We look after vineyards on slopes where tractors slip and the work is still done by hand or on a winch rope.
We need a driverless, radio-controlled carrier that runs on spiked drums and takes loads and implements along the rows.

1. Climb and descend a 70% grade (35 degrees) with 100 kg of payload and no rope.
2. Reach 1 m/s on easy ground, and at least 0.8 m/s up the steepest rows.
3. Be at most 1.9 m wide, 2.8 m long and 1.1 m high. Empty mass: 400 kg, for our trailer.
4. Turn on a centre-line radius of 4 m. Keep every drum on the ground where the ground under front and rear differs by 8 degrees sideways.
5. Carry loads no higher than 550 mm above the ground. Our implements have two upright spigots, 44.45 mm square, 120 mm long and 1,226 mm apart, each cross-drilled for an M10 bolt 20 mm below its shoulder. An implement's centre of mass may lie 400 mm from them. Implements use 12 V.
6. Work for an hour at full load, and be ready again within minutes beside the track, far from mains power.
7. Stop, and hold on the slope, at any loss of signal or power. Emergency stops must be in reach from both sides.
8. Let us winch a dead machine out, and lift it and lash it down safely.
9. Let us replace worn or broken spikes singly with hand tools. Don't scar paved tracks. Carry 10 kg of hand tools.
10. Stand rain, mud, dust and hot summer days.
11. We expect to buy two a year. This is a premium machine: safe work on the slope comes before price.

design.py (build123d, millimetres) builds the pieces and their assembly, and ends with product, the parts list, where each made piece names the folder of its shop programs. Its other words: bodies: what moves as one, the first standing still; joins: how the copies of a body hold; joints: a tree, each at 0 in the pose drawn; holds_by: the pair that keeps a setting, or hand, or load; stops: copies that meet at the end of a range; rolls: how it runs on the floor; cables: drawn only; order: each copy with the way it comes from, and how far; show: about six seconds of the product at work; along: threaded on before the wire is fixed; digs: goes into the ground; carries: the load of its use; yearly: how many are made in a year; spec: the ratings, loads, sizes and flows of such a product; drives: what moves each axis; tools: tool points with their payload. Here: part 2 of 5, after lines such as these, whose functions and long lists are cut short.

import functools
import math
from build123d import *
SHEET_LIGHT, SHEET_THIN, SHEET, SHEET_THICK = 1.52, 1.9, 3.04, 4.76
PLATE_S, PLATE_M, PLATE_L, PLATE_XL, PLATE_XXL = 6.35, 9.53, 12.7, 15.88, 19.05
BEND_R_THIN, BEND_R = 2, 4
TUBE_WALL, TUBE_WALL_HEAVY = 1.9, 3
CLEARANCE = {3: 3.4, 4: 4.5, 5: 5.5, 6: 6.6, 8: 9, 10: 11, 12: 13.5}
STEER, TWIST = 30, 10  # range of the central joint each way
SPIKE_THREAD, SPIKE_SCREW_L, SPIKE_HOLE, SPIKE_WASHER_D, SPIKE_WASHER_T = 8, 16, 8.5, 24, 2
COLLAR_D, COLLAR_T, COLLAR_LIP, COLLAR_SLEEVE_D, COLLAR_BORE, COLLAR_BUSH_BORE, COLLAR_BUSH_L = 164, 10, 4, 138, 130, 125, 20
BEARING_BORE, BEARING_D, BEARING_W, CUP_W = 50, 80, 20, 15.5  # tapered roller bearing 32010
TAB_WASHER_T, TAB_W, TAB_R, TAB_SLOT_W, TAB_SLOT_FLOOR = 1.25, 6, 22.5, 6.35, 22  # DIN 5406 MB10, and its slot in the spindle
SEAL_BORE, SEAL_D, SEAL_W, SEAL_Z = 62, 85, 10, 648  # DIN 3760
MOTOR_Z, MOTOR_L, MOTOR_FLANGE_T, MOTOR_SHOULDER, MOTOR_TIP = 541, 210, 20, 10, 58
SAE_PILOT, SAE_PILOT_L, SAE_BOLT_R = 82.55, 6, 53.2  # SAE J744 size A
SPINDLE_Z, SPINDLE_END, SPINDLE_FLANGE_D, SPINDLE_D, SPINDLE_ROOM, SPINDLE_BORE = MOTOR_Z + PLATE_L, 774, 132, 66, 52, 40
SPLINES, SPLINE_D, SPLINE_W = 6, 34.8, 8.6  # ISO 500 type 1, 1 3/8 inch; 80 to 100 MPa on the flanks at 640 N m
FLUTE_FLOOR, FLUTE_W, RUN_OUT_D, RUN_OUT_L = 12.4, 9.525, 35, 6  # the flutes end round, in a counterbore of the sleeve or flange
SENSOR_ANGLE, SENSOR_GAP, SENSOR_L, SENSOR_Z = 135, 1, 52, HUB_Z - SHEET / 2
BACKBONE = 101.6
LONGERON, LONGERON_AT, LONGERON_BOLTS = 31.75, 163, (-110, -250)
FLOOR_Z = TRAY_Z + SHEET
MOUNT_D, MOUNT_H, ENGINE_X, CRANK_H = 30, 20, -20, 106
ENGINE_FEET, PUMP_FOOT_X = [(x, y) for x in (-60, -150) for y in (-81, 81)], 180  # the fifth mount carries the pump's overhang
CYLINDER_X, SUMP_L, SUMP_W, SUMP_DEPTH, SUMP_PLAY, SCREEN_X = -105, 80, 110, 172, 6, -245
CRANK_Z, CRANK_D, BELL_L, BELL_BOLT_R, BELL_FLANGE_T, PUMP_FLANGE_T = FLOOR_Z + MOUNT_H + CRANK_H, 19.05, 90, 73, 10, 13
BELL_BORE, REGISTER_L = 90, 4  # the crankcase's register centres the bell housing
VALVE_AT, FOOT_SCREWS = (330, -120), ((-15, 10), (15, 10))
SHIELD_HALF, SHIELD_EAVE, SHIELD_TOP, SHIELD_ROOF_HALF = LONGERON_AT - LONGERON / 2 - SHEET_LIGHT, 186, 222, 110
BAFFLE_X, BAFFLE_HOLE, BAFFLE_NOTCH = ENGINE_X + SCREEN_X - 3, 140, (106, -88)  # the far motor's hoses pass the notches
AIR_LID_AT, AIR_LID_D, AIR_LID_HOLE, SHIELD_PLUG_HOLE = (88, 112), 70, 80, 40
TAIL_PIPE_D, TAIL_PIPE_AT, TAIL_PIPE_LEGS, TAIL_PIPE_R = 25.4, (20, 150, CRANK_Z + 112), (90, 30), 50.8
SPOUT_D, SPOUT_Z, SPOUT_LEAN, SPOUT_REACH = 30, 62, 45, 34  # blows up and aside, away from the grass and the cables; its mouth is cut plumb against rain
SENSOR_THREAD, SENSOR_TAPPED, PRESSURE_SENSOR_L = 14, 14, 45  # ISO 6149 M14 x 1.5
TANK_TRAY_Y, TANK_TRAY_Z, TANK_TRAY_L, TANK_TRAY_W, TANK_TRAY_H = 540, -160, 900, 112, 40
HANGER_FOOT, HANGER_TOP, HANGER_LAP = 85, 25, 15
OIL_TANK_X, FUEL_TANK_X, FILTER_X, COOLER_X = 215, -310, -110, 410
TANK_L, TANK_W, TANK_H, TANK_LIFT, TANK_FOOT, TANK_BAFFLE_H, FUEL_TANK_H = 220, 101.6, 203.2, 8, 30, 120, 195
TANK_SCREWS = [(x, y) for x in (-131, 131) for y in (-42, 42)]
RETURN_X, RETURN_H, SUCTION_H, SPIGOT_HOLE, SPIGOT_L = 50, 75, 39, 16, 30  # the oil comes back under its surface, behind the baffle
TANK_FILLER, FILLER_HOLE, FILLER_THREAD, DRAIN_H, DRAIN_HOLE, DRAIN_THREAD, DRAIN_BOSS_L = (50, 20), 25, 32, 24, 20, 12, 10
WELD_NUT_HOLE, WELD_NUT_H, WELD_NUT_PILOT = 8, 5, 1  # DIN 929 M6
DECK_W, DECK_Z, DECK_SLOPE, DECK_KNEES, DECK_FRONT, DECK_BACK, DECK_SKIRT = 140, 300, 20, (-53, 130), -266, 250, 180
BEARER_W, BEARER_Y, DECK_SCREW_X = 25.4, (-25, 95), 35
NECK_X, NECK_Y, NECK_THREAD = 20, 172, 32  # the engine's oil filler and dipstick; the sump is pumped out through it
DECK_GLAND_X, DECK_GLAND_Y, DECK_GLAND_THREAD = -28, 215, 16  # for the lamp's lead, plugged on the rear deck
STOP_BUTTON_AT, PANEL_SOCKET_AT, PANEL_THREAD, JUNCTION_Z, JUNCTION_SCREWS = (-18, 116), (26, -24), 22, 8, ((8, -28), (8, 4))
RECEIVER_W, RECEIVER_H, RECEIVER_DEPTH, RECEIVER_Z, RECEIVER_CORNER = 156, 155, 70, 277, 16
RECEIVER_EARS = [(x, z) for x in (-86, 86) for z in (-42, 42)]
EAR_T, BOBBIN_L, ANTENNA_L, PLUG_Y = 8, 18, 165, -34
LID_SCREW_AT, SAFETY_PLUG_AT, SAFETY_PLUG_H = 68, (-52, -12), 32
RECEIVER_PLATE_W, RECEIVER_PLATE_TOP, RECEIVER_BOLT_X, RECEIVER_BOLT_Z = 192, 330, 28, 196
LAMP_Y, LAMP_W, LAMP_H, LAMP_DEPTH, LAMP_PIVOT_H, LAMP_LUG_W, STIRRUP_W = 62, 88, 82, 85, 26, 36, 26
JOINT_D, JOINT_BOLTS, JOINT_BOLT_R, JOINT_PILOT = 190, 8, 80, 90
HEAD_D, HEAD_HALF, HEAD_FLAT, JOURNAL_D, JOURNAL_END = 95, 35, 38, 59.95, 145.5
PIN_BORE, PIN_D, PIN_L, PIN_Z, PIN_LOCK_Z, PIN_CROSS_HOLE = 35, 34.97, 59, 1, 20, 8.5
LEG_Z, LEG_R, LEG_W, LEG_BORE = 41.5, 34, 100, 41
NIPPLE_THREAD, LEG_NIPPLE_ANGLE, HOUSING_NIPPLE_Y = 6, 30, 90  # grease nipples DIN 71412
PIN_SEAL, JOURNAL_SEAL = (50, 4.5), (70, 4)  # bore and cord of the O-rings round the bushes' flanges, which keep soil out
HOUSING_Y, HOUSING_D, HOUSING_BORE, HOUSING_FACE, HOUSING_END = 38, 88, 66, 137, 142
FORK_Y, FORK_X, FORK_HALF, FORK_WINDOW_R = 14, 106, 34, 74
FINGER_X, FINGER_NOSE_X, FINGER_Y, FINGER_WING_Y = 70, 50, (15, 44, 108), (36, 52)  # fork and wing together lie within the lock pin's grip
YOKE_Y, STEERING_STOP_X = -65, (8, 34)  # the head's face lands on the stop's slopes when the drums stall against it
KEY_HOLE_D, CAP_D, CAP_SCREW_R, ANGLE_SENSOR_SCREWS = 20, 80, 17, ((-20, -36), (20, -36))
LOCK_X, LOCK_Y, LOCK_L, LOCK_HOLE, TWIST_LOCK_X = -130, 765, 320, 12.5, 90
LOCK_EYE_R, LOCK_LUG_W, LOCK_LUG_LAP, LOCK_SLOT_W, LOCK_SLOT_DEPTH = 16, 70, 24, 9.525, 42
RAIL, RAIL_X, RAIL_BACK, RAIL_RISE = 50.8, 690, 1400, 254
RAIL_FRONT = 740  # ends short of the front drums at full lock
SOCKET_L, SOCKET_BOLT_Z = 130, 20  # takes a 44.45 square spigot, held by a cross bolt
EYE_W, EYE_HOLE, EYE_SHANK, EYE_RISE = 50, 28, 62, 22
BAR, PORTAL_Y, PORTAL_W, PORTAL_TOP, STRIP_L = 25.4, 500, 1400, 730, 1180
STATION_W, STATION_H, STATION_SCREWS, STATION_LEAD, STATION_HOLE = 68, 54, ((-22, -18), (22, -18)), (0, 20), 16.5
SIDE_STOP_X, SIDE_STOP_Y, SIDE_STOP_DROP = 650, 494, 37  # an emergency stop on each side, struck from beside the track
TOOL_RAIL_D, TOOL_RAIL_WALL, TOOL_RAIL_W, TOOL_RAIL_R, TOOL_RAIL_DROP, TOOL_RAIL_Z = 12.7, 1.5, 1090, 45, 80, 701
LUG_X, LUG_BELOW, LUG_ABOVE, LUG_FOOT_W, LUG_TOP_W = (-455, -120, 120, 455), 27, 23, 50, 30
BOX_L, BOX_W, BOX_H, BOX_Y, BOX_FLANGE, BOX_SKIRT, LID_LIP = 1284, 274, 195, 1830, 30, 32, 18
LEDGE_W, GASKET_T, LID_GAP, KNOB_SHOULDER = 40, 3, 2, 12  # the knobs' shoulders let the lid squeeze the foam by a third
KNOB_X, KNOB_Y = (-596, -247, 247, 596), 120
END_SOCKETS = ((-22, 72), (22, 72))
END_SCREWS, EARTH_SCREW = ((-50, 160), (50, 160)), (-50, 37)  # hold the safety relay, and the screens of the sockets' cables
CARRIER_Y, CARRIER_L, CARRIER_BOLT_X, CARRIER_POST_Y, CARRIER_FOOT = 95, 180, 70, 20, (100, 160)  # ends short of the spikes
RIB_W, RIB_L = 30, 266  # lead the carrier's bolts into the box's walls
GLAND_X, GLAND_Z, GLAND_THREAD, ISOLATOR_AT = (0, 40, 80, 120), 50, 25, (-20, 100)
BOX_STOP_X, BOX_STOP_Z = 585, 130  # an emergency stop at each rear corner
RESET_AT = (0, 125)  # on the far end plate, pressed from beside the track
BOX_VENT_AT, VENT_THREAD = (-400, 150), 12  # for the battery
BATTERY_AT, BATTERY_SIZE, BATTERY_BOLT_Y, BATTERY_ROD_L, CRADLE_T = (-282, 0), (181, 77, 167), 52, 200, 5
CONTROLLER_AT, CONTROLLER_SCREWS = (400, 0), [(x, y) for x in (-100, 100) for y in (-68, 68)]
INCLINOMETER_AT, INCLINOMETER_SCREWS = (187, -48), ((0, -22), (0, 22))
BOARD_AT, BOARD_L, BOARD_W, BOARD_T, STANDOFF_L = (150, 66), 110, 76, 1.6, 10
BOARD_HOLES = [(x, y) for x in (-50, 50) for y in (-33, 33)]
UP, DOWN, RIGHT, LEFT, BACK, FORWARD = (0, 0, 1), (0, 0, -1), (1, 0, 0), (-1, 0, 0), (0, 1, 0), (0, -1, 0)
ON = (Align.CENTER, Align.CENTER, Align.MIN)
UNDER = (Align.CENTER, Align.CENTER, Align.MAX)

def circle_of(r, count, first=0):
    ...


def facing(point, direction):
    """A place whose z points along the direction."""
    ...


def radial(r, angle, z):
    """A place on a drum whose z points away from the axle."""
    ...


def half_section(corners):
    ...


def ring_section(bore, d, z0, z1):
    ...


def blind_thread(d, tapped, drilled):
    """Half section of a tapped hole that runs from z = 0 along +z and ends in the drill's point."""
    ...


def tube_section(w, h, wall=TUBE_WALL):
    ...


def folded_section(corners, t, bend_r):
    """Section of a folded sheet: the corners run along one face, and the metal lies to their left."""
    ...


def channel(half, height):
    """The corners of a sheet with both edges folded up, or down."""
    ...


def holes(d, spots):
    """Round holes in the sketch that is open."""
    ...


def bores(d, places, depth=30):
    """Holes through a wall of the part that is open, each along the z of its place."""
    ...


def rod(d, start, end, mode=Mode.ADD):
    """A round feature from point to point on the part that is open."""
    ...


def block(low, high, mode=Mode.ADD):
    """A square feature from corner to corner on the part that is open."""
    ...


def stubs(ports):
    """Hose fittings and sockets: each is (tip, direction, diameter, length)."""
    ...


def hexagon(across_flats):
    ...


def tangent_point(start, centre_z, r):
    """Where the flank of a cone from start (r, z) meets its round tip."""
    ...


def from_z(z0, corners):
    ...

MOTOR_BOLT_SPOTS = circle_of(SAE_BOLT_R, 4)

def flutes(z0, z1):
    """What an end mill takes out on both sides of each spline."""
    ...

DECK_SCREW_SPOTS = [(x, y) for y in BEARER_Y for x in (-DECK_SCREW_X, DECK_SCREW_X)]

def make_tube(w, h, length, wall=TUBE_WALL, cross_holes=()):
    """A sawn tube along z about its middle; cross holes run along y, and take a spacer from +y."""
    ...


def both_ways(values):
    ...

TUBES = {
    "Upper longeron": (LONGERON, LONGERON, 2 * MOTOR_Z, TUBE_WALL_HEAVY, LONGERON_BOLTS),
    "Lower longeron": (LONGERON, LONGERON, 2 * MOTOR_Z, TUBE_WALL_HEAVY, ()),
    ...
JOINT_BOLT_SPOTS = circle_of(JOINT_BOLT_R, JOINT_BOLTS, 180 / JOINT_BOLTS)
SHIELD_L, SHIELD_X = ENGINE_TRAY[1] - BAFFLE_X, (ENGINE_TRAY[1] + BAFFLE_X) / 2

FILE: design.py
SHIELD_SIDE = [(SHIELD_ROOF_HALF, SHIELD_TOP), (SHIELD_HALF, SHIELD_EAVE), (SHIELD_HALF, FLOOR_Z + 1)]
SHIELD_SECTION = [*[(-y, z) for y, z in reversed(SHIELD_SIDE)], *SHIELD_SIDE]
SHIELD_NUT_PLACES = [facing((x - SHIELD_X, side * SHIELD_HALF, LONGERON_AT), (0, -side, 0)) for side in (-1, 1) for x in LONGERON_BOLTS]
SHIELD_PLUG_AT = (ENGINE_X + CYLINDER_X - SHIELD_X, 0, SHIELD_TOP)


def make_heat_shield():
    with BuildPart() as shield:
        extrude(Plane.YZ * folded_section(SHIELD_SECTION, SHEET_LIGHT, BEND_R_THIN), SHIELD_L / 2, both=True)
        bores(CLINCH_HOLE, SHIELD_NUT_PLACES)
        bores(SHIELD_PLUG_HOLE, [SHIELD_PLUG_AT])
    return shield.part


def make_air_baffle():
    notch_y, notch_z = BAFFLE_NOTCH
    side = [*[(y + SHEET_LIGHT, z + SHEET_LIGHT) for y, z in SHIELD_SIDE[:2]], (SHIELD_HALF + SHEET_LIGHT, notch_z), (notch_y, notch_z), (notch_y, FLOOR_Z + 1)]
    with BuildPart() as baffle:
        with BuildSketch() as outline:
            Polygon(*reversed(side), *[(-y, z) for y, z in side], align=None)
            fillet(outline.vertices(), 4)
            holes(BAFFLE_HOLE, [(0, CRANK_Z)])
            holes(AIR_LID_HOLE, [(AIR_LID_AT[0], CRANK_Z + AIR_LID_AT[1])])
        extrude(amount=SHEET_LIGHT)
    return baffle.part


# ================================================================ Tank tray and oil tank
TANK_SCREW_SPOTS = [(at + x, y) for at in (OIL_TANK_X, FUEL_TANK_X) for x, y in TANK_SCREWS]
FOOT_SCREW_SPOTS = [(at + x, y) for at in (FILTER_X, COOLER_X) for x, y in FOOT_SCREWS]
TANK_TRAY_SECTION = channel(TANK_TRAY_W / 2, TANK_TRAY_H)
PAD_SCREW_SPOTS = [(x, 0) for x in both_ways([DECK_SCREW_X])]


def make_tank_tray():
    with BuildPart() as tray:  # open at both ends, so that it drains
        extrude(Plane.YZ * folded_section(TANK_TRAY_SECTION, SHEET_LIGHT, BEND_R_THIN), TANK_TRAY_L / 2, both=True)
        bores(CLEARANCE[6], TANK_SCREW_SPOTS + FOOT_SCREW_SPOTS)
        with BuildSketch():
            with Locations((OIL_TANK_X + 10, 0), (FUEL_TANK_X, 0)):
                RectangleRounded(TANK_L + 20, 60, 20)  # drained oil and spilt fuel run out here
        extrude(amount=SHEET_LIGHT, mode=Mode.SUBTRACT)
    return tray.part


def make_tray_hanger():
    """Its top corner lies on the side of the backbone, at half height."""
    wall = TANK_TRAY_Z + TANK_TRAY_H
    with BuildPart() as hanger:
        with BuildSketch():
            Polygon((0, 0), (0, wall - HANGER_LAP), (HANGER_FOOT, wall - HANGER_LAP), (HANGER_FOOT, wall), (HANGER_TOP, 0), align=None)
        extrude(amount=SHEET)
    return hanger.part


def make_pump_pad():
    with BuildPart() as pad:
        with BuildSketch():
            RectangleRounded(88, 30, 4)
            holes(8, PAD_SCREW_SPOTS)
        extrude(amount=PLATE_M)
    return pad.part


SPIGOT_BORE, SPIGOT_BEAD, SPIGOT_NECK = 10.5, 14, (13, 9, 25)  # for 12.7 hose; the clamp sits on the neck: diameter, from, to
SPIGOT = [(SPIGOT_BORE, -SHEET), (SPIGOT_HOLE - 0.2, -SHEET, 0.5), (SPIGOT_HOLE - 0.2, 0), (22, 0), (22, 4, 0.5), (SPIGOT_BEAD, 4), (SPIGOT_BEAD, SPIGOT_L, 1), (SPIGOT_BORE, SPIGOT_L)]
TANK_END_SECTION = [(0, TANK_LIFT + TANK_H), (0, 0), (TANK_FOOT, 0)]
FILLER_H = 32
FILLER = [(20, -SHEET), (FILLER_HOLE - 0.2, -SHEET, 0.5), (FILLER_HOLE - 0.2, 0), (38, 0), (38, 4, 0.5), (FILLER_THREAD, 4), (FILLER_THREAD, FILLER_H, 1), (20, FILLER_H, 0.5)]


DRAIN_BOSS = [(DRAIN_THREAD, -SHEET), (DRAIN_HOLE - 0.2, -SHEET, 0.5), (DRAIN_HOLE - 0.2, 0), (25, 0), (25, DRAIN_BOSS_L, 0.5), (DRAIN_THREAD, DRAIN_BOSS_L)]
RETURN_SPOT = (RETURN_X, TANK_W / 2, RETURN_H - TANK_LIFT - TANK_H / 2)


def make_tank_tube():
    with BuildPart() as tube:
        extrude(Plane.YZ * tube_section(TANK_W, TANK_H, TUBE_WALL_HEAVY), TANK_L / 2, both=True)
        bores(SPIGOT_HOLE, [facing(RETURN_SPOT, BACK)])
        bores(FILLER_HOLE, [(*TANK_FILLER, TANK_H / 2)])
    return tube.part


def make_tank_end(hole=DRAIN_HOLE, height=DRAIN_H):
    with BuildPart() as end:
        extrude(Plane.XZ * folded_section(TANK_END_SECTION, SHEET, BEND_R), TANK_W / 2, both=True)
        bores(CLEARANCE[6], [(x - TANK_L / 2, y) for x, y in TANK_SCREWS if x > 0])
        bores(hole, [facing((0, 0, height), RIGHT)], 10)
    return end.part


def make_tank_port_end():
    return make_tank_end(SPIGOT_HOLE, SUCTION_H)


def make_tank_baffle():
    with BuildPart() as baffle:
        with BuildSketch() as outline:
            Rectangle(TANK_W - 2 * TUBE_WALL_HEAVY - 0.2, TANK_BAFFLE_H, align=(Align.CENTER, Align.MIN))
            chamfer(outline.vertices().group_by(Axis.Y)[0], 15)  # lets both halves drain
        extrude(amount=SHEET_THIN)
    return baffle.part


def make_drain_boss():
    with BuildPart() as boss:
        revolve(half_section(DRAIN_BOSS), Axis.Z)
    return boss.part


def make_tank_spigot():
    with BuildPart() as spigot:
        revolve(half_section(SPIGOT), Axis.Z)
        revolve(ring_section(SPIGOT_NECK[0], SPIGOT_BEAD + 1, *SPIGOT_NECK[1:]), Axis.Z, mode=Mode.SUBTRACT)
    return spigot.part


def make_tank_filler():
    with BuildPart() as filler:
        revolve(half_section(FILLER), Axis.Z)
    return filler.part


# ================================================================ Central joint
HEAD = [(0, -HEAD_HALF), (HEAD_D, -HEAD_HALF, 2), (HEAD_D, HEAD_HALF, 1), (JOURNAL_D, HEAD_HALF), (JOURNAL_D, JOURNAL_END, 1), (0, JOURNAL_END)]
HOUSING = from_z(HOUSING_Y, [
    (HOUSING_BORE, HOUSING_Y, 1), (HOUSING_D, HOUSING_Y, 1), (HOUSING_D, HOUSING_FACE - PLATE_XL, 2), (JOINT_D, HOUSING_FACE - PLATE_XL, 1), (JOINT_D, HOUSING_FACE, 1),
    (JOINT_PILOT, HOUSING_FACE), (JOINT_PILOT, HOUSING_END, 1), (HOUSING_BORE, HOUSING_END, 1)])
PIN = [(0, 0), (PIN_D, 0, 1), (PIN_D, PIN_L, 1), (0, PIN_L)]
CAP_SCREW_SPOTS = circle_of(CAP_SCREW_R, 3, 90)
CAP_TAPPED, CAP_DRILLED = 24, 28
LEG_NIPPLE = radial(LEG_R, LEG_NIPPLE_ANGLE, PLATE_XXL / 2)
HOUSING_NIPPLE = radial(HOUSING_D / 2, -90, HOUSING_NIPPLE_Y - HOUSING_Y)


def make_yoke_plate():
    with BuildPart() as plate:
        with BuildSketch():
            Circle(JOINT_D / 2)
            holes(KEY_HOLE_D, [(0, y) for y in both_ways([PIN_LOCK_Z])])  # the pin screws go in here
            holes(12, JOINT_BOLT_SPOTS)
        extrude(amount=PLATE_XL)
    return plate.part


def make_steering_stop():
    lock = math.radians(STEER)
    side = [(STEERING_STOP_X[1], YOKE_Y), *[(x, -(HEAD_HALF + x * math.sin(lock)) / math.cos(lock)) for x in reversed(STEERING_STOP_X)]]
    with BuildPart() as stop:
        with BuildSketch():
            Polygon(*side, *[(-x, y) for x, y in reversed(side)], align=None)
        extrude(amount=PLATE_XXL)
    return stop.part


def make_yoke_leg():
    x, y = tangent_point((LEG_W / 2, YOKE_Y), 0, LEG_R)
    with BuildPart() as leg:
        with BuildSketch():
            with BuildLine():
                Polyline((-x, y), (-LEG_W / 2, YOKE_Y), (LEG_W / 2, YOKE_Y), (x, y))
                ThreePointArc((x, y), (0, LEG_R), (-x, y))
            make_face()
            holes(LEG_BORE, [(0, 0)])
            holes(5, ANGLE_SENSOR_SCREWS)
        extrude(amount=PLATE_XXL)
        bores(NIPPLE_THREAD, [LEG_NIPPLE])
    return leg.part


def make_pin_cover():
    with BuildPart() as cover:  # closes the lower bush as the angle sensor does the upper
        with BuildSketch() as outline:
            with Locations((0, -8)):
                Rectangle(56, 72)
            fillet(outline.vertices().group_by(Axis.Y)[-1], 26)
            fillet(outline.vertices().group_by(Axis.Y)[0], 6)
            holes(CLEARANCE[5], ANGLE_SENSOR_SCREWS)
        extrude(amount=SHEET_THICK)
    return cover.part


def make_joint_head():
    with BuildPart() as head:
        revolve(half_section(HEAD), Axis.Z)
        block((-HEAD_D, -HEAD_FLAT, -HEAD_HALF), (HEAD_D, HEAD_FLAT, JOURNAL_END), Mode.INTERSECT)
        bores(PIN_BORE, [facing((0, 0, 0), BACK)], HEAD_D)
        bores(8, [(0, y, -HEAD_HALF) for y in both_ways([PIN_LOCK_Z])], 2 * HEAD_HALF)
        for spot in CAP_SCREW_SPOTS:
            place = facing((*spot, JOURNAL_END), DOWN)
            revolve(place * blind_thread(10, CAP_TAPPED, CAP_DRILLED), Axis(place), mode=Mode.SUBTRACT)
    return head.part


def make_stop_fork():
    with BuildPart() as fork:
        with BuildSketch(mode=Mode.PRIVATE) as sweep_of_finger:
            for angle in (-TWIST, 0, TWIST):
                Rectangle(HEAD_D, PLATE_XXL, rotation=angle, align=(Align.MIN, Align.CENTER))
            Circle(FORK_WINDOW_R, mode=Mode.INTERSECT)
        with BuildSketch() as outline:
            Rectangle(FORK_X, 2 * FORK_HALF, align=(Align.MIN, Align.CENTER))
            fillet(outline.vertices().group_by(Axis.X)[-1], 18)
            Circle(HEAD_D / 2, mode=Mode.SUBTRACT)
            add(sweep_of_finger.sketch, mode=Mode.SUBTRACT)
            holes(LOCK_HOLE, [(TWIST_LOCK_X, 0)])
        extrude(amount=PLATE_XXL)
    return fork.part


FINGER_LOCK = facing((TWIST_LOCK_X, FINGER_WING_Y[0], PLATE_XXL / 2), BACK)


def make_stop_finger():
    (nose, root, tail), (wing_front, wing_back) = FINGER_Y, FINGER_WING_Y
    with BuildPart() as finger:
        with BuildSketch():
            Polygon((FINGER_NOSE_X, nose), (FINGER_X, nose), (FINGER_X, wing_front), (FORK_X, wing_front), (FORK_X, wing_back), (FINGER_X + 8, wing_back), (FINGER_X, root + 20),
                    (FINGER_NOSE_X + 4, tail), (HOUSING_D / 2, tail), (HOUSING_D / 2, root), (FINGER_NOSE_X, root - 6), align=None)
        extrude(amount=PLATE_XXL)
        bores(LOCK_HOLE, [FINGER_LOCK], 2 * (wing_back - wing_front))
    return finger.part


def make_lock_lug():
    side = -LOCK_X - BACKBONE / 2
    x, y = tangent_point((LOCK_LUG_W / 2, -side), 0, LOCK_EYE_R)
    root = [(LOCK_LUG_W / 2, -side - LOCK_LUG_LAP), (LOCK_LUG_W / 2, -side), (x, y)]
    with BuildPart() as lug:
        with BuildSketch():
            with BuildLine():
                Polyline(*[(-u, v) for u, v in reversed(root)], *root)
                ThreePointArc((x, y), (0, LOCK_EYE_R), (-x, y))
            make_face()
            holes(LOCK_HOLE, [(0, 0)])
        extrude(amount=PLATE_S)
    return lug.part


LINK_END, LINK_HOLES = LOCK_L / 2 + LOCK_EYE_R, (-LOCK_L / 2, 0, LOCK_L / 2)


def make_lock_link():
    with BuildPart() as link:
        add(make_tube(BAR, BAR, 2 * LINK_END))
        bores(LOCK_HOLE, [facing((0, 0, z), BACK) for z in LINK_HOLES])
        with BuildSketch(Plane.YZ):
            with Locations(*[(0, z) for z in both_ways([LINK_END])]):
                SlotOverall(2 * LOCK_SLOT_DEPTH, LOCK_SLOT_W, rotation=90)
        extrude(amount=BAR, both=True, mode=Mode.SUBTRACT)
    return link.part


def make_hinge_pin():
    with BuildPart() as pin:
        revolve(half_section(PIN), Axis.Z)
        bores(PIN_CROSS_HOLE, [facing((0, 0, PIN_LOCK_Z - PIN_Z), BACK)], 2 * PIN_D)
    return pin.part


def make_roll_housing():
    with BuildPart() as housing:
        revolve(half_section(HOUSING), Axis.Z)
        bores(12, [(*spot, HOUSING_FACE - HOUSING_Y) for spot in JOINT_BOLT_SPOTS], 2 * PLATE_XL)
        bores(NIPPLE_THREAD, [HOUSING_NIPPLE])
    return housing.part


def make_thrust_cap():
    with BuildPart() as cap:
        with BuildSketch():
            Circle(CAP_D / 2)
            holes(CLEARANCE[10], CAP_SCREW_SPOTS)
        extrude(amount=PLATE_M)
    return cap.part


# ================================================================ Rail frame and cross frame
SIDE_RAIL_L, UPRIGHT_L = RAIL_BACK - RAIL_FRONT - RAIL, RAIL_RISE  # between the middles of the mitres


def make_mitred_tube(length):
    """A tube along z, mitred at both ends, with its long side toward +x."""
    with BuildPart() as tube:
        extrude(tube_section(RAIL, RAIL), length / 2 + RAIL, both=True)
        for side in (-1, 1):
            split(bisect_by=Plane((0, 0, side * length / 2), z_dir=(1, 0, -side)), keep=Keep.TOP)
    return tube.part


def make_side_rail():
    return make_mitred_tube(SIDE_RAIL_L)


def make_upright():
    return make_mitred_tube(UPRIGHT_L)


def make_cross_member():
    return make_tube(*TUBES["Cross member"])


def make_centre_post():
    return make_tube(*TUBES["Centre post"])


def make_implement_socket():
    with BuildPart() as socket:
        add(make_tube(*TUBES["Implement socket"]))
        bores(CLEARANCE[10], [facing((0, 0, SOCKET_L / 2 - SOCKET_BOLT_Z), BACK)], 2 * RAIL)
    return socket.part


def make_lashing_eye():
    with BuildPart() as eye:
        with BuildSketch():
            Circle(EYE_W / 2)
            Rectangle(EYE_W, EYE_SHANK, align=(Align.CENTER, Align.MAX))
            holes(EYE_HOLE, [(0, 0)])
        extrude(amount=PLATE_S)
    return eye.part


def make_stop_bracket():
    with BuildPart() as bracket:
        with BuildSketch() as outline:
            with Locations((0, SIDE_STOP_DROP)):
                Rectangle(STATION_W, STATION_W / 2 + SIDE_STOP_DROP, align=(Align.CENTER, Align.MAX))
            fillet(outline.vertices().group_by(Axis.Y)[0], 6)
            holes(CLEARANCE[5], STATION_SCREWS)
            holes(STATION_HOLE, [STATION_LEAD])
        extrude(amount=SHEET_THICK)
    return bracket.part


def make_portal_post():
    return make_tube(*TUBES["Portal post"])


def make_portal_top_bar():
    return make_tube(*TUBES["Portal top bar"])


def make_portal_low_bar():
    return make_tube(*TUBES["Portal low bar"])


def make_portal_leg():
    return make_tube(*TUBES["Portal leg"])


STRIP_W = 19.05


def make_wear_strip():
    with BuildPart() as strip:
        Box(STRIP_L, STRIP_W, PLATE_S, align=ON)
    return strip.part


def make_tool_rail():
    half = TOOL_RAIL_W / 2
    with BuildPart() as rail:
        with BuildLine(Plane.XZ):
            FilletPolyline((-half, -TOOL_RAIL_DROP), (-half, 0), (half, 0), (half, -TOOL_RAIL_DROP), radius=TOOL_RAIL_R)
        with BuildSketch(Pos(-half, 0, -TOOL_RAIL_DROP)):
            Circle(TOOL_RAIL_D / 2)
            Circle(TOOL_RAIL_D / 2 - TOOL_RAIL_WALL, mode=Mode.SUBTRACT)
        sweep()
    return rail.part


def make_rail_lug():
    with BuildPart() as lug:
        with BuildSketch() as outline:
            Polygon((-LUG_FOOT_W / 2, -LUG_BELOW), (LUG_FOOT_W / 2, -LUG_BELOW), (LUG_TOP_W / 2, LUG_ABOVE), (-LUG_TOP_W / 2, LUG_ABOVE), align=None)
            fillet(outline.vertices(), 3)
            holes(CLEARANCE[6], [(0, 0)])
        extrude(amount=SHEET)
    return lug.part


# ================================================================ Box and its carrier
KNOB_SPOTS = [(x, y) for y in (-KNOB_Y, KNOB_Y) for x in KNOB_X]
CARRIER_BOLT_SPOTS = [(x, y) for x in both_ways([CARRIER_BOLT_X]) for y in (-CARRIER_Y, CARRIER_Y)]
BATTERY_BOLT_SPOTS = [(BATTERY_AT[0], BATTERY_AT[1] + y) for y in both_ways([BATTERY_BOLT_Y])]
UNIT_SCREW_SPOTS = [(at[0] + x, at[1] + y) for at, spots in ((CONTROLLER_AT, CONTROLLER_SCREWS), (INCLINOMETER_AT, INCLINOMETER_SCREWS)) for x, y in spots]
STANDOFF_SPOTS = [(BOARD_AT[0] + x, BOARD_AT[1] + y) for x, y in BOARD_HOLES]
GLAND_PLACES = [facing((x, -BOX_W / 2, GLAND_Z), FORWARD) for x in GLAND_X]
ISOLATOR_HOLE, VENT_HOLE = (facing((x, BOX_W / 2, z), BACK) for x, z in (ISOLATOR_AT, BOX_VENT_AT))
BOX_STOPS = [Plane((x, BOX_W / 2, BOX_STOP_Z), LEFT, BACK).location for x in both_ways([BOX_STOP_X])]
CLINCH_HOLE, STANDOFF_HOLE = 8.7, 4.2
LID_HALF, LID_Z, MOUTH_W = BOX_W / 2 + 0.6, BOX_H + LID_GAP, BOX_W - 2 * BOX_FLANGE
BOX_SECTION = [(BOX_FLANGE - BOX_W / 2, BOX_H), *channel(BOX_W / 2, BOX_H), (BOX_W / 2 - BOX_FLANGE, BOX_H)]
LID_SECTION = channel(LID_HALF, -LID_LIP)


def make_carrier_foot():
    with BuildPart() as foot:
        with BuildSketch():
            with Locations((0, sum(BEARER_Y) / 2)):
                RectangleRounded(*CARRIER_FOOT, 10)
            holes(CLEARANCE[8], DECK_SCREW_SPOTS)
            holes(20, [(0, CARRIER_POST_Y)])  # drains the post
        extrude(amount=PLATE_S)
    return foot.part


def make_carrier_post():
    return make_tube(*TUBES["Carrier post"])


def make_carrier_spine():
    return make_tube(*TUBES["Carrier spine"])


def make_carrier_rail():
    return make_tube(*TUBES["Carrier rail"])


def make_box_body():
    with BuildPart() as body:
        extrude(Plane.YZ * folded_section(BOX_SECTION, SHEET_THIN, BEND_R_THIN), BOX_L / 2, both=True)
        bores(CLEARANCE[6], CARRIER_BOLT_SPOTS + BATTERY_BOLT_SPOTS)
        bores(CLEARANCE[5], UNIT_SCREW_SPOTS)
        bores(STANDOFF_HOLE, STANDOFF_SPOTS)
        bores(CLINCH_HOLE, [(*spot, BOX_H) for spot in KNOB_SPOTS])
        bores(GLAND_THREAD + 0.5, GLAND_PLACES)
        bores(PANEL_THREAD + 0.5, [ISOLATOR_HOLE])
        bores(CLEARANCE[5], [stop * Pos(spot) for stop in BOX_STOPS for spot in STATION_SCREWS])
        bores(STATION_HOLE, [stop * Pos(STATION_LEAD) for stop in BOX_STOPS])
        bores(VENT_THREAD + 0.5, [VENT_HOLE])
    return body.part


def make_box_end(sockets=False):
    half, top = LID_HALF + SHEET_THIN, LID_Z + SHEET_THIN
    skirt = [(half, -BOX_SKIRT), (half - 28, -BOX_SKIRT), (half - 60, -6)]
    with BuildPart() as end:
        with BuildSketch() as outline:
            Polygon(*[(-x, y) for x, y in skirt], *reversed(skirt), (half, top), (-half, top), align=None)
            fillet(outline.vertices(), 4)
            holes(PANEL_THREAD + 0.5, END_SOCKETS if sockets else [RESET_AT])
            if sockets:
                holes(CLEARANCE[5], [*END_SCREWS, EARTH_SCREW])
        extrude(amount=SHEET)
    return end.part


def make_box_socket_end():
    return make_box_end(sockets=True)


def make_box_ledge():
    with BuildPart() as ledge:
        Box(LEDGE_W, MOUTH_W, SHEET_THIN, align=ON)
    return ledge.part


def make_box_rib():
    with BuildPart() as rib:
        with BuildSketch():
            Rectangle(RIB_W, RIB_L)
            holes(CLEARANCE[6], [(0, y) for y in both_ways([CARRIER_Y])])
        extrude(amount=PLATE_M)
    return rib.part


def make_lid_gasket():
    with BuildPart() as gasket:
        with BuildSketch():
            RectangleRounded(BOX_L - 8, BOX_W - 8, 6)
            RectangleRounded(BOX_L - 2 * LEDGE_W, MOUTH_W, 3, mode=Mode.SUBTRACT)
            holes(KNOB_SHOULDER + 1, KNOB_SPOTS)
        extrude(amount=GASKET_T)
    return gasket.part


def make_box_lid():
    with BuildPart() as lid:
        extrude(Plane.YZ * folded_section(LID_SECTION, SHEET_THIN, BEND_R_THIN), BOX_L / 2 - 1, both=True)
        bores(KNOB_SHOULDER + 1, KNOB_SPOTS)
    return lid.part


def make_battery_clamp():
    with BuildPart() as clamp:
        with BuildSketch():
            SlotOverall(2 * BATTERY_BOLT_Y + 30, 30, rotation=90)
            holes(CLEARANCE[6], [(0, y) for y in both_ways([BATTERY_BOLT_Y])])
        extrude(amount=SHEET_THICK)
    return clamp.part


def make_battery_cradle():
    length, width, _ = BATTERY_SIZE
    with BuildPart() as cradle:
        with BuildSketch():
            RectangleRounded(length + 24, 2 * BATTERY_BOLT_Y + 22, 10)
            RectangleRounded(length + 0.6, width + 0.6, 3, mode=Mode.SUBTRACT)
            holes(CLEARANCE[6], [(0, y) for y in both_ways([BATTERY_BOLT_Y])])
        extrude(amount=CRADLE_T)
    return cradle.part


def make_safety_board():
    with BuildPart() as board:
        with BuildSketch():
            Rectangle(BOARD_L, BOARD_W)
            holes(3.2, BOARD_HOLES)
        extrude(amount=BOARD_T)
    return board.part


# ================================================================ Receiver plate and lamp stirrup
def make_receiver_plate():
    half, neck, shoulder, foot = RECEIVER_PLATE_W / 2, RECEIVER_BOLT_X + 20, RECEIVER_Z - 55, DECK_SKIRT + 2
    side = [(neck, foot), (neck, shoulder - 8), (half, shoulder), (half, RECEIVER_PLATE_TOP)]
    with BuildPart() as plate:
        with BuildSketch() as outline:
            Polygon(*side, *[(-x, z) for x, z in reversed(side)], align=None)
            fillet(outline.vertices(), 6)
            holes(CLEARANCE[6], [(x, RECEIVER_BOLT_Z) for x in both_ways([RECEIVER_BOLT_X])])
            holes(CLEARANCE[5], [(x, RECEIVER_Z + z) for x, z in RECEIVER_EARS])
        extrude(amount=SHEET_THICK)
    return plate.part


STIRRUP_H = LAMP_PIVOT_H + STIRRUP_W / 2
STIRRUP_SECTION = channel(LAMP_LUG_W / 2 + SHEET, STIRRUP_H + 1)


def make_lamp_stirrup():
    with BuildPart() as stirrup:
        extrude(Plane.XZ * folded_section(STIRRUP_SECTION, SHEET, BEND_R), STIRRUP_W / 2, both=True)
        with BuildSketch(Plane.YZ):
            SlotOverall(2 * STIRRUP_H, STIRRUP_W, rotation=90)
            holes(CLEARANCE[8], [(0, LAMP_PIVOT_H)])
        extrude(amount=LAMP_LUG_W, both=True, mode=Mode.INTERSECT)
        bores(CLEARANCE[8], [(0, 0)])
    return stirrup.part

# ================================================================ Standard fasteners
# Screws in tapped holes are set with thread locker, which isn't drawn
SOCKET_HEAD = {3: (5.5, 2.5), 5: (8.5, 4), 6: (10, 5), 8: (13, 6), 10: (16, 8), 12: (18, 10)}  # ISO 4762: head, key
BUTTON_HEAD = {5: (9.5, 2.75, 3), 6: (10.5, 3.3, 4), 8: (14, 4.4, 5)}  # ISO 7380: head, height, key
HEXAGON_HEAD = {8: (13, 5.3), 10: (16, 6.4)}  # ISO 4017: across flats, height
LOCK_NUT = {5: (8, 4.7, 6.2), 6: (10, 5.2, 7), 8: (13, 6.8, 9.2), 10: (16, 8.4, 11.4)}  # ISO 7040: across flats, hexagon, height


def make_socket_screw(d, length):
    head, key = SOCKET_HEAD[d]
    with BuildPart() as screw:
        revolve(half_section([(0, -length), (d, -length, 0.4), (d, 0), (head, 0), (head, d, d / 10), (0, d)]), Axis.Z)
        extrude(Pos(0, 0, d) * hexagon(key), -0.55 * d, mode=Mode.SUBTRACT)
    return screw.part


def make_button_screw(d, length):
    head, height, key = BUTTON_HEAD[d]
    with BuildPart() as screw:
        revolve(half_section([(0, -length), (d, -length), (d, 0), (head, 0), (head, 0.15 * height), (0.85 * head, 0.55 * height), (0.5 * head, height), (0, height)]), Axis.Z)
        extrude(Pos(0, 0, height) * hexagon(key), -0.6 * height, mode=Mode.SUBTRACT)
    return screw.part


def make_hexagon_bolt(d, length):
    across_flats, height = HEXAGON_HEAD[d]
    with BuildPart() as bolt:
        revolve(half_section([(0, -length), (d, -length, 0.6), (d, 0), (0, 0)]), Axis.Z)
        extrude(hexagon(across_flats), height)
    return bolt.part


def make_countersunk_screw():
    with BuildPart() as screw:  # ISO 10642 M6 x 20
        revolve(half_section([(0, -20), (6, -20, 0.6), (6, -3.72), (13.44, 0), (0, 0)]), Axis.Z)
        extrude(hexagon(4), -2.6, mode=Mode.SUBTRACT)
    return screw.part


def make_spike_screw():
    across_flats, height = HEXAGON_HEAD[SPIKE_THREAD]
    tip = SPIKE_WASHER_T - SPIKE_SCREW_L
    with BuildPart() as screw:  # ISO 10644, with its captive washer
        revolve(half_section([(0, tip), (SPIKE_THREAD, tip), (SPIKE_THREAD, 0), (SPIKE_WASHER_D, 0), (SPIKE_WASHER_D, SPIKE_WASHER_T), (0, SPIKE_WASHER_T)]), Axis.Z)
        extrude(hexagon(across_flats), SPIKE_WASHER_T + height)
    return screw.part


def make_nut(d, across_flats, height):
    with BuildPart() as nut:
        extrude(hexagon(across_flats), height)
        bores(d, [(0, 0)], 3 * height)
    return nut.part


def make_lock_nut(d):
    across_flats, hexagon_h, height = LOCK_NUT[d]
    with BuildPart() as nut:
        extrude(hexagon(across_flats), hexagon_h)
        Cylinder(0.46 * across_flats, height, align=ON)
        bores(d, [(0, 0)], 3 * height)
    return nut.part


def make_ring(bore, d, height):
    with BuildPart() as ring:
        revolve(ring_section(bore, d, 0, height), Axis.Z)
    return ring.part


def make_turned(corners):
    with BuildPart() as part:
        revolve(half_section(corners), Axis.Z)
    return part.part


def make_o_ring(bore, cord):
    with BuildPart() as ring:
        Torus((bore + cord) / 2, cord / 2)
    return ring.part


def make_tab_washer():
    with BuildPart() as washer:  # MB10; one outer tab is bent into a slot of the nut once the play is set
        with BuildSketch():
            Circle(61 / 2)
            with PolarLocations(32, 13):
                Rectangle(9.6, TAB_W - 0.5)
            holes(BEARING_BORE + 0.1, [(0, 0)])
            with Locations((TAB_R, 0)):
                Rectangle(4, TAB_W, align=(Align.MIN, Align.CENTER))
        extrude(amount=TAB_WASHER_T)
    return washer.part


def make_grease_nipple():
    with BuildPart() as nipple:  # DIN 71412 A
        revolve(half_section([(0, -5.5), (NIPPLE_THREAD, -5.5), (NIPPLE_THREAD, 0), (4.8, 3), (4.8, 6), (6.5, 7), (6.5, 8), (4, 10), (0, 10)]), Axis.Z)
        extrude(hexagon(7), 3)
    return nipple.part


def make_drain_plug():
    with BuildPart() as plug:
        revolve(half_section([(0, -10), (DRAIN_THREAD, -10), (DRAIN_THREAD, 0), (19, 0), (19, 2), (0, 2)]), Axis.Z)
        extrude(hexagon(13), 9)
    return plug.part


def make_weld_nut():
    with BuildPart() as nut:  # DIN 929 M6
        extrude(hexagon(11), WELD_NUT_H)
        Cylinder(WELD_NUT_HOLE / 2 - 0.1, WELD_NUT_PILOT, align=UNDER)
        bores(6, [(0, 0)])
    return nut.part


def make_hub_nut():
    with BuildPart() as nut:  # KM10
        revolve(half_section([(BEARING_BORE, 0), (61, 0), (70, 2.5), (70, 11), (BEARING_BORE, 11)]), Axis.Z)
        with PolarLocations(35, 4):
            Box(5, 6, 30, mode=Mode.SUBTRACT)
    return nut.part


# ================================================================ Bought units
BEARING_CONE = [(BEARING_BORE, 0, 1), (70.5, 0), (63, BEARING_W), (BEARING_BORE, BEARING_W)]
BEARING_CUP = [(68.9, BEARING_W - CUP_W), (BEARING_D, BEARING_W - CUP_W), (BEARING_D, BEARING_W, 1), (63.1, BEARING_W)]
SHAFT_SEAL = [(SEAL_BORE, 0), (SEAL_D, 0), (SEAL_D, SEAL_W, 0.5), (SEAL_D - 4, SEAL_W), (SEAL_D - 4, 2), (SEAL_BORE + 4, 2), (SEAL_BORE + 4, 7), (SEAL_BORE, 7)]
BUSH_FLANGE_T, BUSH_PRESS = 3, 0.04
PIN_BUSH_BORE, JOURNAL_BUSH_BORE = 35.06, 60.06  # as fitted: they are sold wider by what the pressing closes them
PIN_BUSH = [(PIN_BUSH_BORE, -BUSH_FLANGE_T, 0.5), (PIN_SEAL[0], -BUSH_FLANGE_T), (PIN_SEAL[0], 0), (LEG_BORE + BUSH_PRESS, 0), (LEG_BORE + BUSH_PRESS, PLATE_XXL, 0.5), (PIN_BUSH_BORE, PLATE_XXL)]
JOURNAL_BUSH = [(JOURNAL_BUSH_BORE, -BUSH_FLANGE_T, 1), (JOURNAL_SEAL[0], -BUSH_FLANGE_T), (JOURNAL_SEAL[0], 0), (HOUSING_BORE + BUSH_PRESS, 0), (HOUSING_BORE + BUSH_PRESS, 35, 0.5), (JOURNAL_BUSH_BORE, 35, 0.5)]
COLLAR_BUSH = [(COLLAR_BUSH_BORE, -COLLAR_BUSH_L, 1), (COLLAR_BORE + 2 * BUSH_PRESS, -COLLAR_BUSH_L), (COLLAR_BORE + 2 * BUSH_PRESS, 0, 0.5), (COLLAR_BUSH_BORE, 0, 0.5)]
LOCK_PIN = [(0, -50), (12, -50, 1), (12, 0), (20, 0), (20, 4), (16, 4), (16, 16), (30, 18), (30, 24, 2), (9, 24), (9, 27), (0, 27)]  # its two balls are drawn in
ENGINE_MOUNT = [(0, -14), (8, -14), (8, 0), (MOUNT_D, 0), (MOUNT_D, MOUNT_H), (8, MOUNT_H), (8, MOUNT_H + 12), (0, MOUNT_H + 12)]
PUMP_MOUNT = [(0, 10), (8, 10), (8, 0), *ENGINE_MOUNT[3:]]
RECEIVER_MOUNT = [(0, -12), (5, -12), (5, 0), (15, 0), (15, BOBBIN_L), (5, BOBBIN_L), (5, BOBBIN_L - 8), (0, BOBBIN_L - 8)]
PULSE_SENSOR = [(0, 0), (12, 0), (12, SENSOR_L - 6), (9, SENSOR_L - 6), (9, SENSOR_L), (0, SENSOR_L)]
BREATHER_CAP = [(FILLER_THREAD, -12), (44, -12), (44, 10, 3), (0, 10), (0, -130), (5, -130), (5, 0), (FILLER_THREAD, 0)]
FILLER_NECK = [(0, -45), (19, -45), (19, -14), (NECK_THREAD, -14), (NECK_THREAD, 0), (50, 0), (50, 20, 3), (0, 20)]
BLIND_PLUG = [(0, -10), (DECK_GLAND_THREAD, -10), (DECK_GLAND_THREAD, 0), (20, 0), (20, 3, 1), (0, 3)]
STOP_BUTTON = [(0, -42), (20, -42), (20, -14), (PANEL_THREAD, -14), (PANEL_THREAD, 0), (29, 0), (29, 5), (18, 5), (18, 12), (30, 12), (30, 22, 5), (0, 22)]
RESET_BUTTON = [*STOP_BUTTON[:6], (29, 9, 1), (22, 9), (22, 7), (0, 7)]
IMPLEMENT_PLUG = [(0, -28), (18, -28), (18, -14), (PANEL_THREAD, -14), (PANEL_THREAD, 0), (28, 0), (28, 4, 1), (0, 4)]
KNOB_SEAT, KNOB_STUD = -SHEET_THIN - LID_GAP, 10
LID_KNOB = [(0, KNOB_SEAT - KNOB_STUD), (6, KNOB_SEAT - KNOB_STUD), (6, KNOB_SEAT), (KNOB_SHOULDER, KNOB_SEAT), (KNOB_SHOULDER, 0), (20, 0), (20, 2), (30, 2), (30, 9, 1.5), (0, 9)]
CLINCH_NUT = [(6, -1.4), (CLINCH_HOLE, -1.4), (CLINCH_HOLE, 0), (11, 0), (11, 2), (9, 2), (9, 12), (0, 12), (0, 10), (6, 10)]  # its knurl and undercut clinch into the sheet
BOX_VENT = [(6, -10), (VENT_THREAD, -10), (VENT_THREAD, 0), (17, 0), (17, 7, 1), (0, 7), (0, 4), (6, 4)]
ANTENNA = [(0, -8), (12, -8), (12, 0), (20, 0), (20, 22, 2), (13, 22), (7, 45), (5, 45), (5, ANTENNA_L, 1), (0, ANTENNA_L)]

# Ports: tip, direction, diameter, length
MOTOR_PORTS = {"A": ((70, 0, -125), DOWN, 22, 36), "B": ((-70, 0, -125), DOWN, 22, 36),  # G1/2
               "drain": ((0, 75, -165), DOWN, 14, 27), "brake": ((0, -78, -80), DOWN, 14, 27)}  # G1/4
PUMP_PORTS = {"near A": ((195, 62, -35), RIGHT, 22, 36), "near B": ((195, -62, -35), RIGHT, 22, 36),
              "far A": ((55, 62, -35), LEFT, 22, 36), "far B": ((55, -62, -35), LEFT, 22, 36),
              "suction": ((90, 30, -87), BACK, 22, 30), "charge": ((90, -30, -87), FORWARD, 14, 30), "cooler": ((135, 30, -78), BACK, 22, 30),
              "near drain": ((215, 0, 93), RIGHT, 14, 27), "far drain": ((28, 58, 38), BACK, 14, 20),
              "brake return": ((200, -58, 38), FORWARD, 14, 20), "bypass": ((200, -58, 12), FORWARD, 14, 20),
              "far control": ((70, -42, 83), FORWARD, 14, 15), "near control": ((160, -42, 83), FORWARD, 14, 15)}
ENGINE_PORTS = {"battery": ((-18, 10, 127), UP, 16, 15), "loom": ((-12, -98, 26), FORWARD, 14, 15), "fuel": ((-190, 126, 40), DOWN, 10, 20), "oil": ((-17, 100, 8), UP, 22, 20)}
MUFFLER_PORTS = {"outlet": ((-38, -80, TAIL_PIPE_AT[2] - CRANK_Z), RIGHT, 24, 20)}
FILTER_PORTS = {"in": ((42, 17, SUCTION_H), RIGHT, 22, 15), "out": ((42, -15, 55), RIGHT, 22, 15)}
VALVE_PORTS = {"in": ((-57, 16, 39), LEFT, 14, 15), "far": ((-57, -16, 39), LEFT, 14, 15), "release": ((-57, 0, 16), LEFT, 14, 15), "near": ((20, 42, 29), BACK, 14, 15),
               "vent": ((-32, -14, 70), UP, 14, 15), "bypass": ((-32, 14, 70), UP, 14, 15), "coil": ((15, 0, 120), UP, 14, 15)}
COOLER_PORTS = {"in": ((-45, 120, 140), LEFT, 22, 15), "out": ((-45, 138, RETURN_H), LEFT, 22, 15), "fan": ((-45, -40, 98), LEFT, 12, 15)}
FUEL_PORTS = {"out": ((122, -38, 50), RIGHT, 9, 15), "lead": ((122, -42, 66), RIGHT, 10, 15)}
RELEASE_PUMP_PORTS = {"out": ((0, 40, 30), BACK, 14, 18), "lead": ((0, 34, 115), BACK, 12, 14)}
JUNCTION_PORTS = {name: ((28 * (k % 3 - 1), 45, 28 * (k // 3 - 2)), BACK, 13, 12) for k, name in enumerate(
    ("far pulse", "near pressure", "brake switch", "far pressure", "brake", "near control", "engine", "near pulse", "far control", "lamp", "angle", "left stop"))}
JUNCTION_PORTS |= {name: ((x, 18, -80), DOWN, 13, 12) for name, x in (("stop", -32), ("fuel", -12), ("release", 7), ("fan", 26))}
JUNCTION_PORTS |= {"trunk": ((26, 18, 50), UP, 22, 10), "right stop": ((4, 18, 50), UP, 13, 10), "radio": ((-30, 18, 50), UP, 13, 10),
                   "receiver": ((PANEL_SOCKET_AT[0], -14, PANEL_SOCKET_AT[1] - JUNCTION_Z), FORWARD, PANEL_THREAD, 14)}
STATION_PORTS = {"lead": ((*STATION_LEAD, -16), DOWN, 16, 16)}
RELAY_PORTS = {name: ((20 * (k - 2.5), 0, 52), UP, 14, 12) for k, name in enumerate(("board", "stop loop", "radio", "reset", "left stop", "right stop"))}
CONTROLLER_PORTS = {name: ((-125, 24 * (k - 2), 24), LEFT, 18, 20) for k, name in enumerate(("tilt", "front trunk", "rear trunk", "valves", "logic"))}
CONTROLLER_PORTS |= {name: ((125, y, 24), RIGHT, 18, 20) for name, y in (("implement", -24), ("service", 24))}
CONTROLLER_PORTS |= {name: ((x, -30, 52), UP, 14, 12) for name, x in (("stop loop", -70), ("radio", -45))}
BATTERY_PORTS = {"plus": ((78, 20, 173), RIGHT, 12, 18), "minus": ((78, -20, 173), RIGHT, 12, 18)}
FUSE_PORTS = {"out": ((52, 20, 3), RIGHT, 12, 12)}
ISOLATOR_PORTS = {name: ((x, -52, z), FORWARD, 14, 12) for name, (x, z) in
                  {"plus": (-22, 14), "minus": (0, 14), "board": (22, 14), "front starter": (-14, -14), "rear starter": (14, -14)}.items()}
INCLINOMETER_PORTS = {"bus": ((35, 0, 24), RIGHT, 13, 15)}
LAMP_PORTS = {"lead": ((0, LAMP_DEPTH - 16, 58), BACK, 12, 10)}
ANGLE_SENSOR_PORTS = {"bus": ((40, 0, 11), RIGHT, 12, 14)}
SAFETY_PLUG_PORTS = {"lead": ((0, 16, -SAFETY_PLUG_H), BACK, 10, 16)}
# Mouths of the tapped ports that face forward: on the pump, for the higher side of each circuit, and on the valve, for the brake line
GAUGE_PORTS, SWITCH_PORT = {"far pressure": (55, -43, 12), "near pressure": (120, -43, 12)}, (-5, -30, 40)


def make_grommet(hole, bore, wall):
    """It sits in a wall that lies on z = 0; with no bore it is a plug."""
    rim = hole + 8
    return make_turned([(bore, -2), (rim, -2), (rim, 0), (hole, 0), (hole, wall), (rim, wall), (rim, wall + 2, 1), (bore, wall + 2)])


def make_spark_arrester():
    spout = Pos(0, 0, SPOUT_Z) * Rot(0, SPOUT_LEAN, 0)
    with BuildPart() as arrester:
        revolve(half_section([(0, -10), (29, -10), (29, 0), (44, 12), (44, 80, 6), (0, 80)]), Axis.Z)
        with Locations(spout):
            Cylinder(SPOUT_D / 2, 3 * SPOUT_REACH, align=ON)
        split(bisect_by=Plane.YZ.offset(SPOUT_REACH), keep=Keep.BOTTOM)
        revolve(half_section([(0, -10), (TAIL_PIPE_D + 0.2, -10), (TAIL_PIPE_D + 0.2, 0), (22, 0), (41, 14), (41, 78, 6), (0, 78)]), Axis.Z, mode=Mode.SUBTRACT)
        with Locations(spout):
            Cylinder(SPOUT_D / 2 - 1.5, 3 * SPOUT_REACH, align=ON, mode=Mode.SUBTRACT)
    return arrester.part


def make_pressure_sensor():
    with BuildPart() as sensor:
        revolve(half_section([(0, -11), (SENSOR_THREAD, -11, 1), (SENSOR_THREAD, 0), (19, 0), (19, 34, 1), (12, 34), (12, PRESSURE_SENSOR_L), (0, PRESSURE_SENSOR_L)]), Axis.Z)
        extrude(hexagon(22), 8)
    return sensor.part


def make_motor_case():
    with BuildPart() as case:
        revolve(half_section([(0, -100), (118, -100, 3), (118, -MOTOR_FLANGE_T), (SPINDLE_FLANGE_D, -MOTOR_FLANGE_T, 1), (SPINDLE_FLANGE_D, 0, 1),
                              (SAE_PILOT - 0.05, 0), (SAE_PILOT - 0.05, SAE_PILOT_L, 1), (36, SAE_PILOT_L), (36, -40), (0, -40)]), Axis.Z)
        with BuildSketch(Plane.XY.offset(-MOTOR_L)):
            RectangleRounded(100, 100, 24)
        extrude(amount=MOTOR_L - 100)
        rod(20, (-70, 0, -100), (70, 0, -100))
        rod(12, (0, 0, -145), (0, 75, -145))
        rod(12, (0, -30, -60), (0, -78, -60))
        stubs(MOTOR_PORTS)
        bores(12, MOTOR_BOLT_SPOTS, 2 * MOTOR_FLANGE_T)
    return case.part


def make_motor_shaft():
    with BuildPart() as shaft:
        revolve(half_section([(0, -39.9), (35.92, -39.9), (35.92, MOTOR_SHOULDER), (SPLINE_D, MOTOR_SHOULDER), (SPLINE_D, MOTOR_TIP, 1), (0, MOTOR_TIP)]), Axis.Z)
        add(flutes(MOTOR_TIP + FLUTE_W, MOTOR_SHOULDER + RUN_OUT_L), mode=Mode.SUBTRACT)
    return shaft.part


BELL_BOLT_SPOTS = circle_of(BELL_BOLT_R, 4, 45)
CRANK_KEY_W, CRANK_KEY_R = 4.76, 11.6


def make_engine():
    with BuildPart() as engine:
        with BuildSketch(Plane.YZ) as case:
            Rectangle(170, 170)
            fillet(case.vertices(), 30)
        extrude(amount=-155)
        block((-170, -100, -CRANK_H), (-42, 100, -CRANK_H + 22))  # feet
        with BuildSketch(Pos(CYLINDER_X, 0, -CRANK_H)):  # a narrow, deep sump keeps the oil pump's pick-up covered on a slope
            RectangleRounded(SUMP_L, SUMP_W, 10)
        extrude(amount=CRANK_H - SUMP_DEPTH)
        with Locations((CYLINDER_X, 0, 0)):  # the cylinder stands upright, so that no slope puts its head under the crankshaft
            Box(76, 70, 190, align=ON)
            with Locations(*[(0, 0, z) for z in range(105, 180, 14)]):
                Box(100, 96, 5)
            with Locations((0, 0, 190)):
                Box(84, 78, 32, align=ON)
        rod(204, (-155, 0, 0), (-225, 0, 0))  # fan housing
        block((-215, -48, 80), (-155, 48, 180))  # its cowl, which blows through the fins and feeds the air filter
        rod(150, (-225, 0, 0), (SCREEN_X, 0, 0))  # air screen
        rod(64, (-150, -105, -30), (-50, -105, -30))  # starter
        block((-235, 40, 60), (-160, 135, 165))  # air filter, throttle body and injector
        rod(AIR_LID_D, (-235, *AIR_LID_AT), (SCREEN_X, *AIR_LID_AT))  # the filter's lid
        rod(22, (CYLINDER_X, 0, 222), (CYLINDER_X, 0, 232))  # spark plug cap
        block((-34, -20, 80), (-2, 32, 112))  # starter solenoid
        block((-29, 80, -36), (-5, 112, -12))  # oil inlet
        rod(BELL_BORE - 0.05, (0, 0, 0), (REGISTER_L, 0, 0))
        rod(60, (0, 0, 0), (REGISTER_L, 0, 0), Mode.SUBTRACT)
        rod(CRANK_D, (0, 0, 0), (50, 0, 0))
        block((14, -CRANK_KEY_W / 2, 0), (46, CRANK_KEY_W / 2, CRANK_KEY_R))
        stubs(ENGINE_PORTS)
        bores(8, [(x, y, -CRANK_H) for x, y in ENGINE_FEET], 32)
        bores(8, [facing((0, y, z), RIGHT) for y, z in BELL_BOLT_SPOTS], 40)
    return engine.part


def make_muffler():
    with BuildPart() as muffler:
        rod(70, (-215, -95, 112), (-55, -95, 112))
        block((CYLINDER_X - 15, -108, 125), (CYLINDER_X + 15, -30, 171))  # elbow on the exhaust port
        stubs(MUFFLER_PORTS)
        add(make_engine(), mode=Mode.SUBTRACT)
    return muffler.part


PUMP_BOLT_SPOTS = [(y, 0) for y in both_ways([SAE_BOLT_R])]


def pump_flange():
    with BuildSketch() as section:  # SAE J744 size A, two bolts
        Circle(50)
        SlotCenterToCenter(2 * SAE_BOLT_R, 28)
    return section.sketch


def make_bell_housing():
    with BuildPart() as bell:
        revolve(half_section([(BELL_BORE, 0, 0.5), (166, 0), (166, BELL_FLANGE_T), (100, BELL_FLANGE_T), (100, BELL_L), (SAE_PILOT, BELL_L), (SAE_PILOT, BELL_L - 22), (BELL_BORE, BELL_L - 22)]), Axis.Z)
        extrude(Pos(0, 0, BELL_L) * pump_flange(), -20)
        bores(SAE_PILOT, [(0, 0, BELL_L)], 44)
        bores(CLEARANCE[8], BELL_BOLT_SPOTS)
        bores(10, [(*spot, BELL_L) for spot in PUMP_BOLT_SPOTS], 40)
    return bell.part


def make_jaw_coupling():
    with BuildPart() as coupling:
        revolve(half_section([(CRANK_D, 0.5), (42, 0.5), (42, 36), (56, 36), (56, 66), (42, 66), (42, 83.5), (CRANK_D, 83.5)]), Axis.Z)
        block((-CRANK_KEY_W / 2, 0, 0), (CRANK_KEY_W / 2, CRANK_KEY_R + 0.2, BELL_L), Mode.SUBTRACT)
    return coupling.part


def make_pump():
    with BuildPart() as pump:
        extrude(Plane.YZ * pump_flange(), PUMP_FLANGE_T)
        with BuildSketch(Plane.YZ.offset(PUMP_FLANGE_T)):
            RectangleRounded(86, 130, 14)
        extrude(amount=202)
        rod(SAE_PILOT - 0.05, (0, 0, 0), (-SAE_PILOT_L, 0, 0))
        rod(CRANK_D, (0, 0, 0), (-36, 0, 0))
        block((-33, -CRANK_KEY_W / 2, 0), (-9, CRANK_KEY_W / 2, CRANK_KEY_R))
        for x in (80, 170):
            rod(20, (x, -62, -35), (x, 62, -35))
        for x in (70, 160):  # proportional swash-plate controls
            rod(32, (x, -30, 83), (x, 25, 83))
            block((x - 12, -12, 60), (x + 12, 12, 83))
        block((76, -14, -100), (150, 14, -60))  # charge pump
        block((187, -9, 60), (203, 9, 102))
        block((PUMP_FOOT_X - MOUNT_D / 2, -MOUNT_D / 2, -CRANK_H), (PUMP_FOOT_X + MOUNT_D / 2, MOUNT_D / 2, -60))  # foot
        bores(8, [(PUMP_FOOT_X, 0, -CRANK_H)], 32)
        stubs(PUMP_PORTS)
        bores(SENSOR_THREAD, [facing(mouth, BACK) for mouth in GAUGE_PORTS.values()], 2 * SENSOR_TAPPED)
        bores(CLEARANCE[10], [facing((0, y, z), RIGHT) for y, z in PUMP_BOLT_SPOTS], 2 * PUMP_FLANGE_T)
    return pump.part


def make_pin_bush():
    with BuildPart() as bush:
        revolve(half_section(PIN_BUSH), Axis.Z)
        revolve(ring_section(PIN_BORE, PIN_BORE + 1.6, PLATE_XXL / 2 - 2.5, PLATE_XXL / 2 + 2.5), Axis.Z, mode=Mode.SUBTRACT)
        bores(3, [LEG_NIPPLE], 2 * LEG_R)
    return bush.part


def make_oil_filter():
    with BuildPart() as unit:
        Box(60, 60, 70, align=ON)
        revolve(half_section([(0, 70), (76, 70), (76, 142, 6), (0, 142)]), Axis.Z)
        stubs(FILTER_PORTS)
        bores(6, FOOT_SCREWS, 28)
    return unit.part


def make_brake_valve():
    with BuildPart() as unit:
        block((-45, -30, 0), (35, 30, 58))
        rod(22, (15, 0, 58), (15, 0, 64))
        rod(38, (15, 0, 64), (15, 0, 108))
        stubs(VALVE_PORTS)
        bores(SENSOR_THREAD, [facing(SWITCH_PORT, BACK)], 2 * SENSOR_TAPPED)
        bores(6, FOOT_SCREWS, 28)
    return unit.part


def make_oil_cooler():
    with BuildPart() as cooler:
        Box(60, 60, 42, align=ON)
        block((-30, -50, 42), (5, 150, 242))  # core
        rod(160, (5, 50, 142), (40, 50, 142))  # fan
        rod(148, (30, 50, 142), (40, 50, 142), Mode.SUBTRACT)
        rod(60, (30, 50, 142), (40, 50, 142))
        stubs(COOLER_PORTS)
        bores(6, FOOT_SCREWS, 28)
    return cooler.part
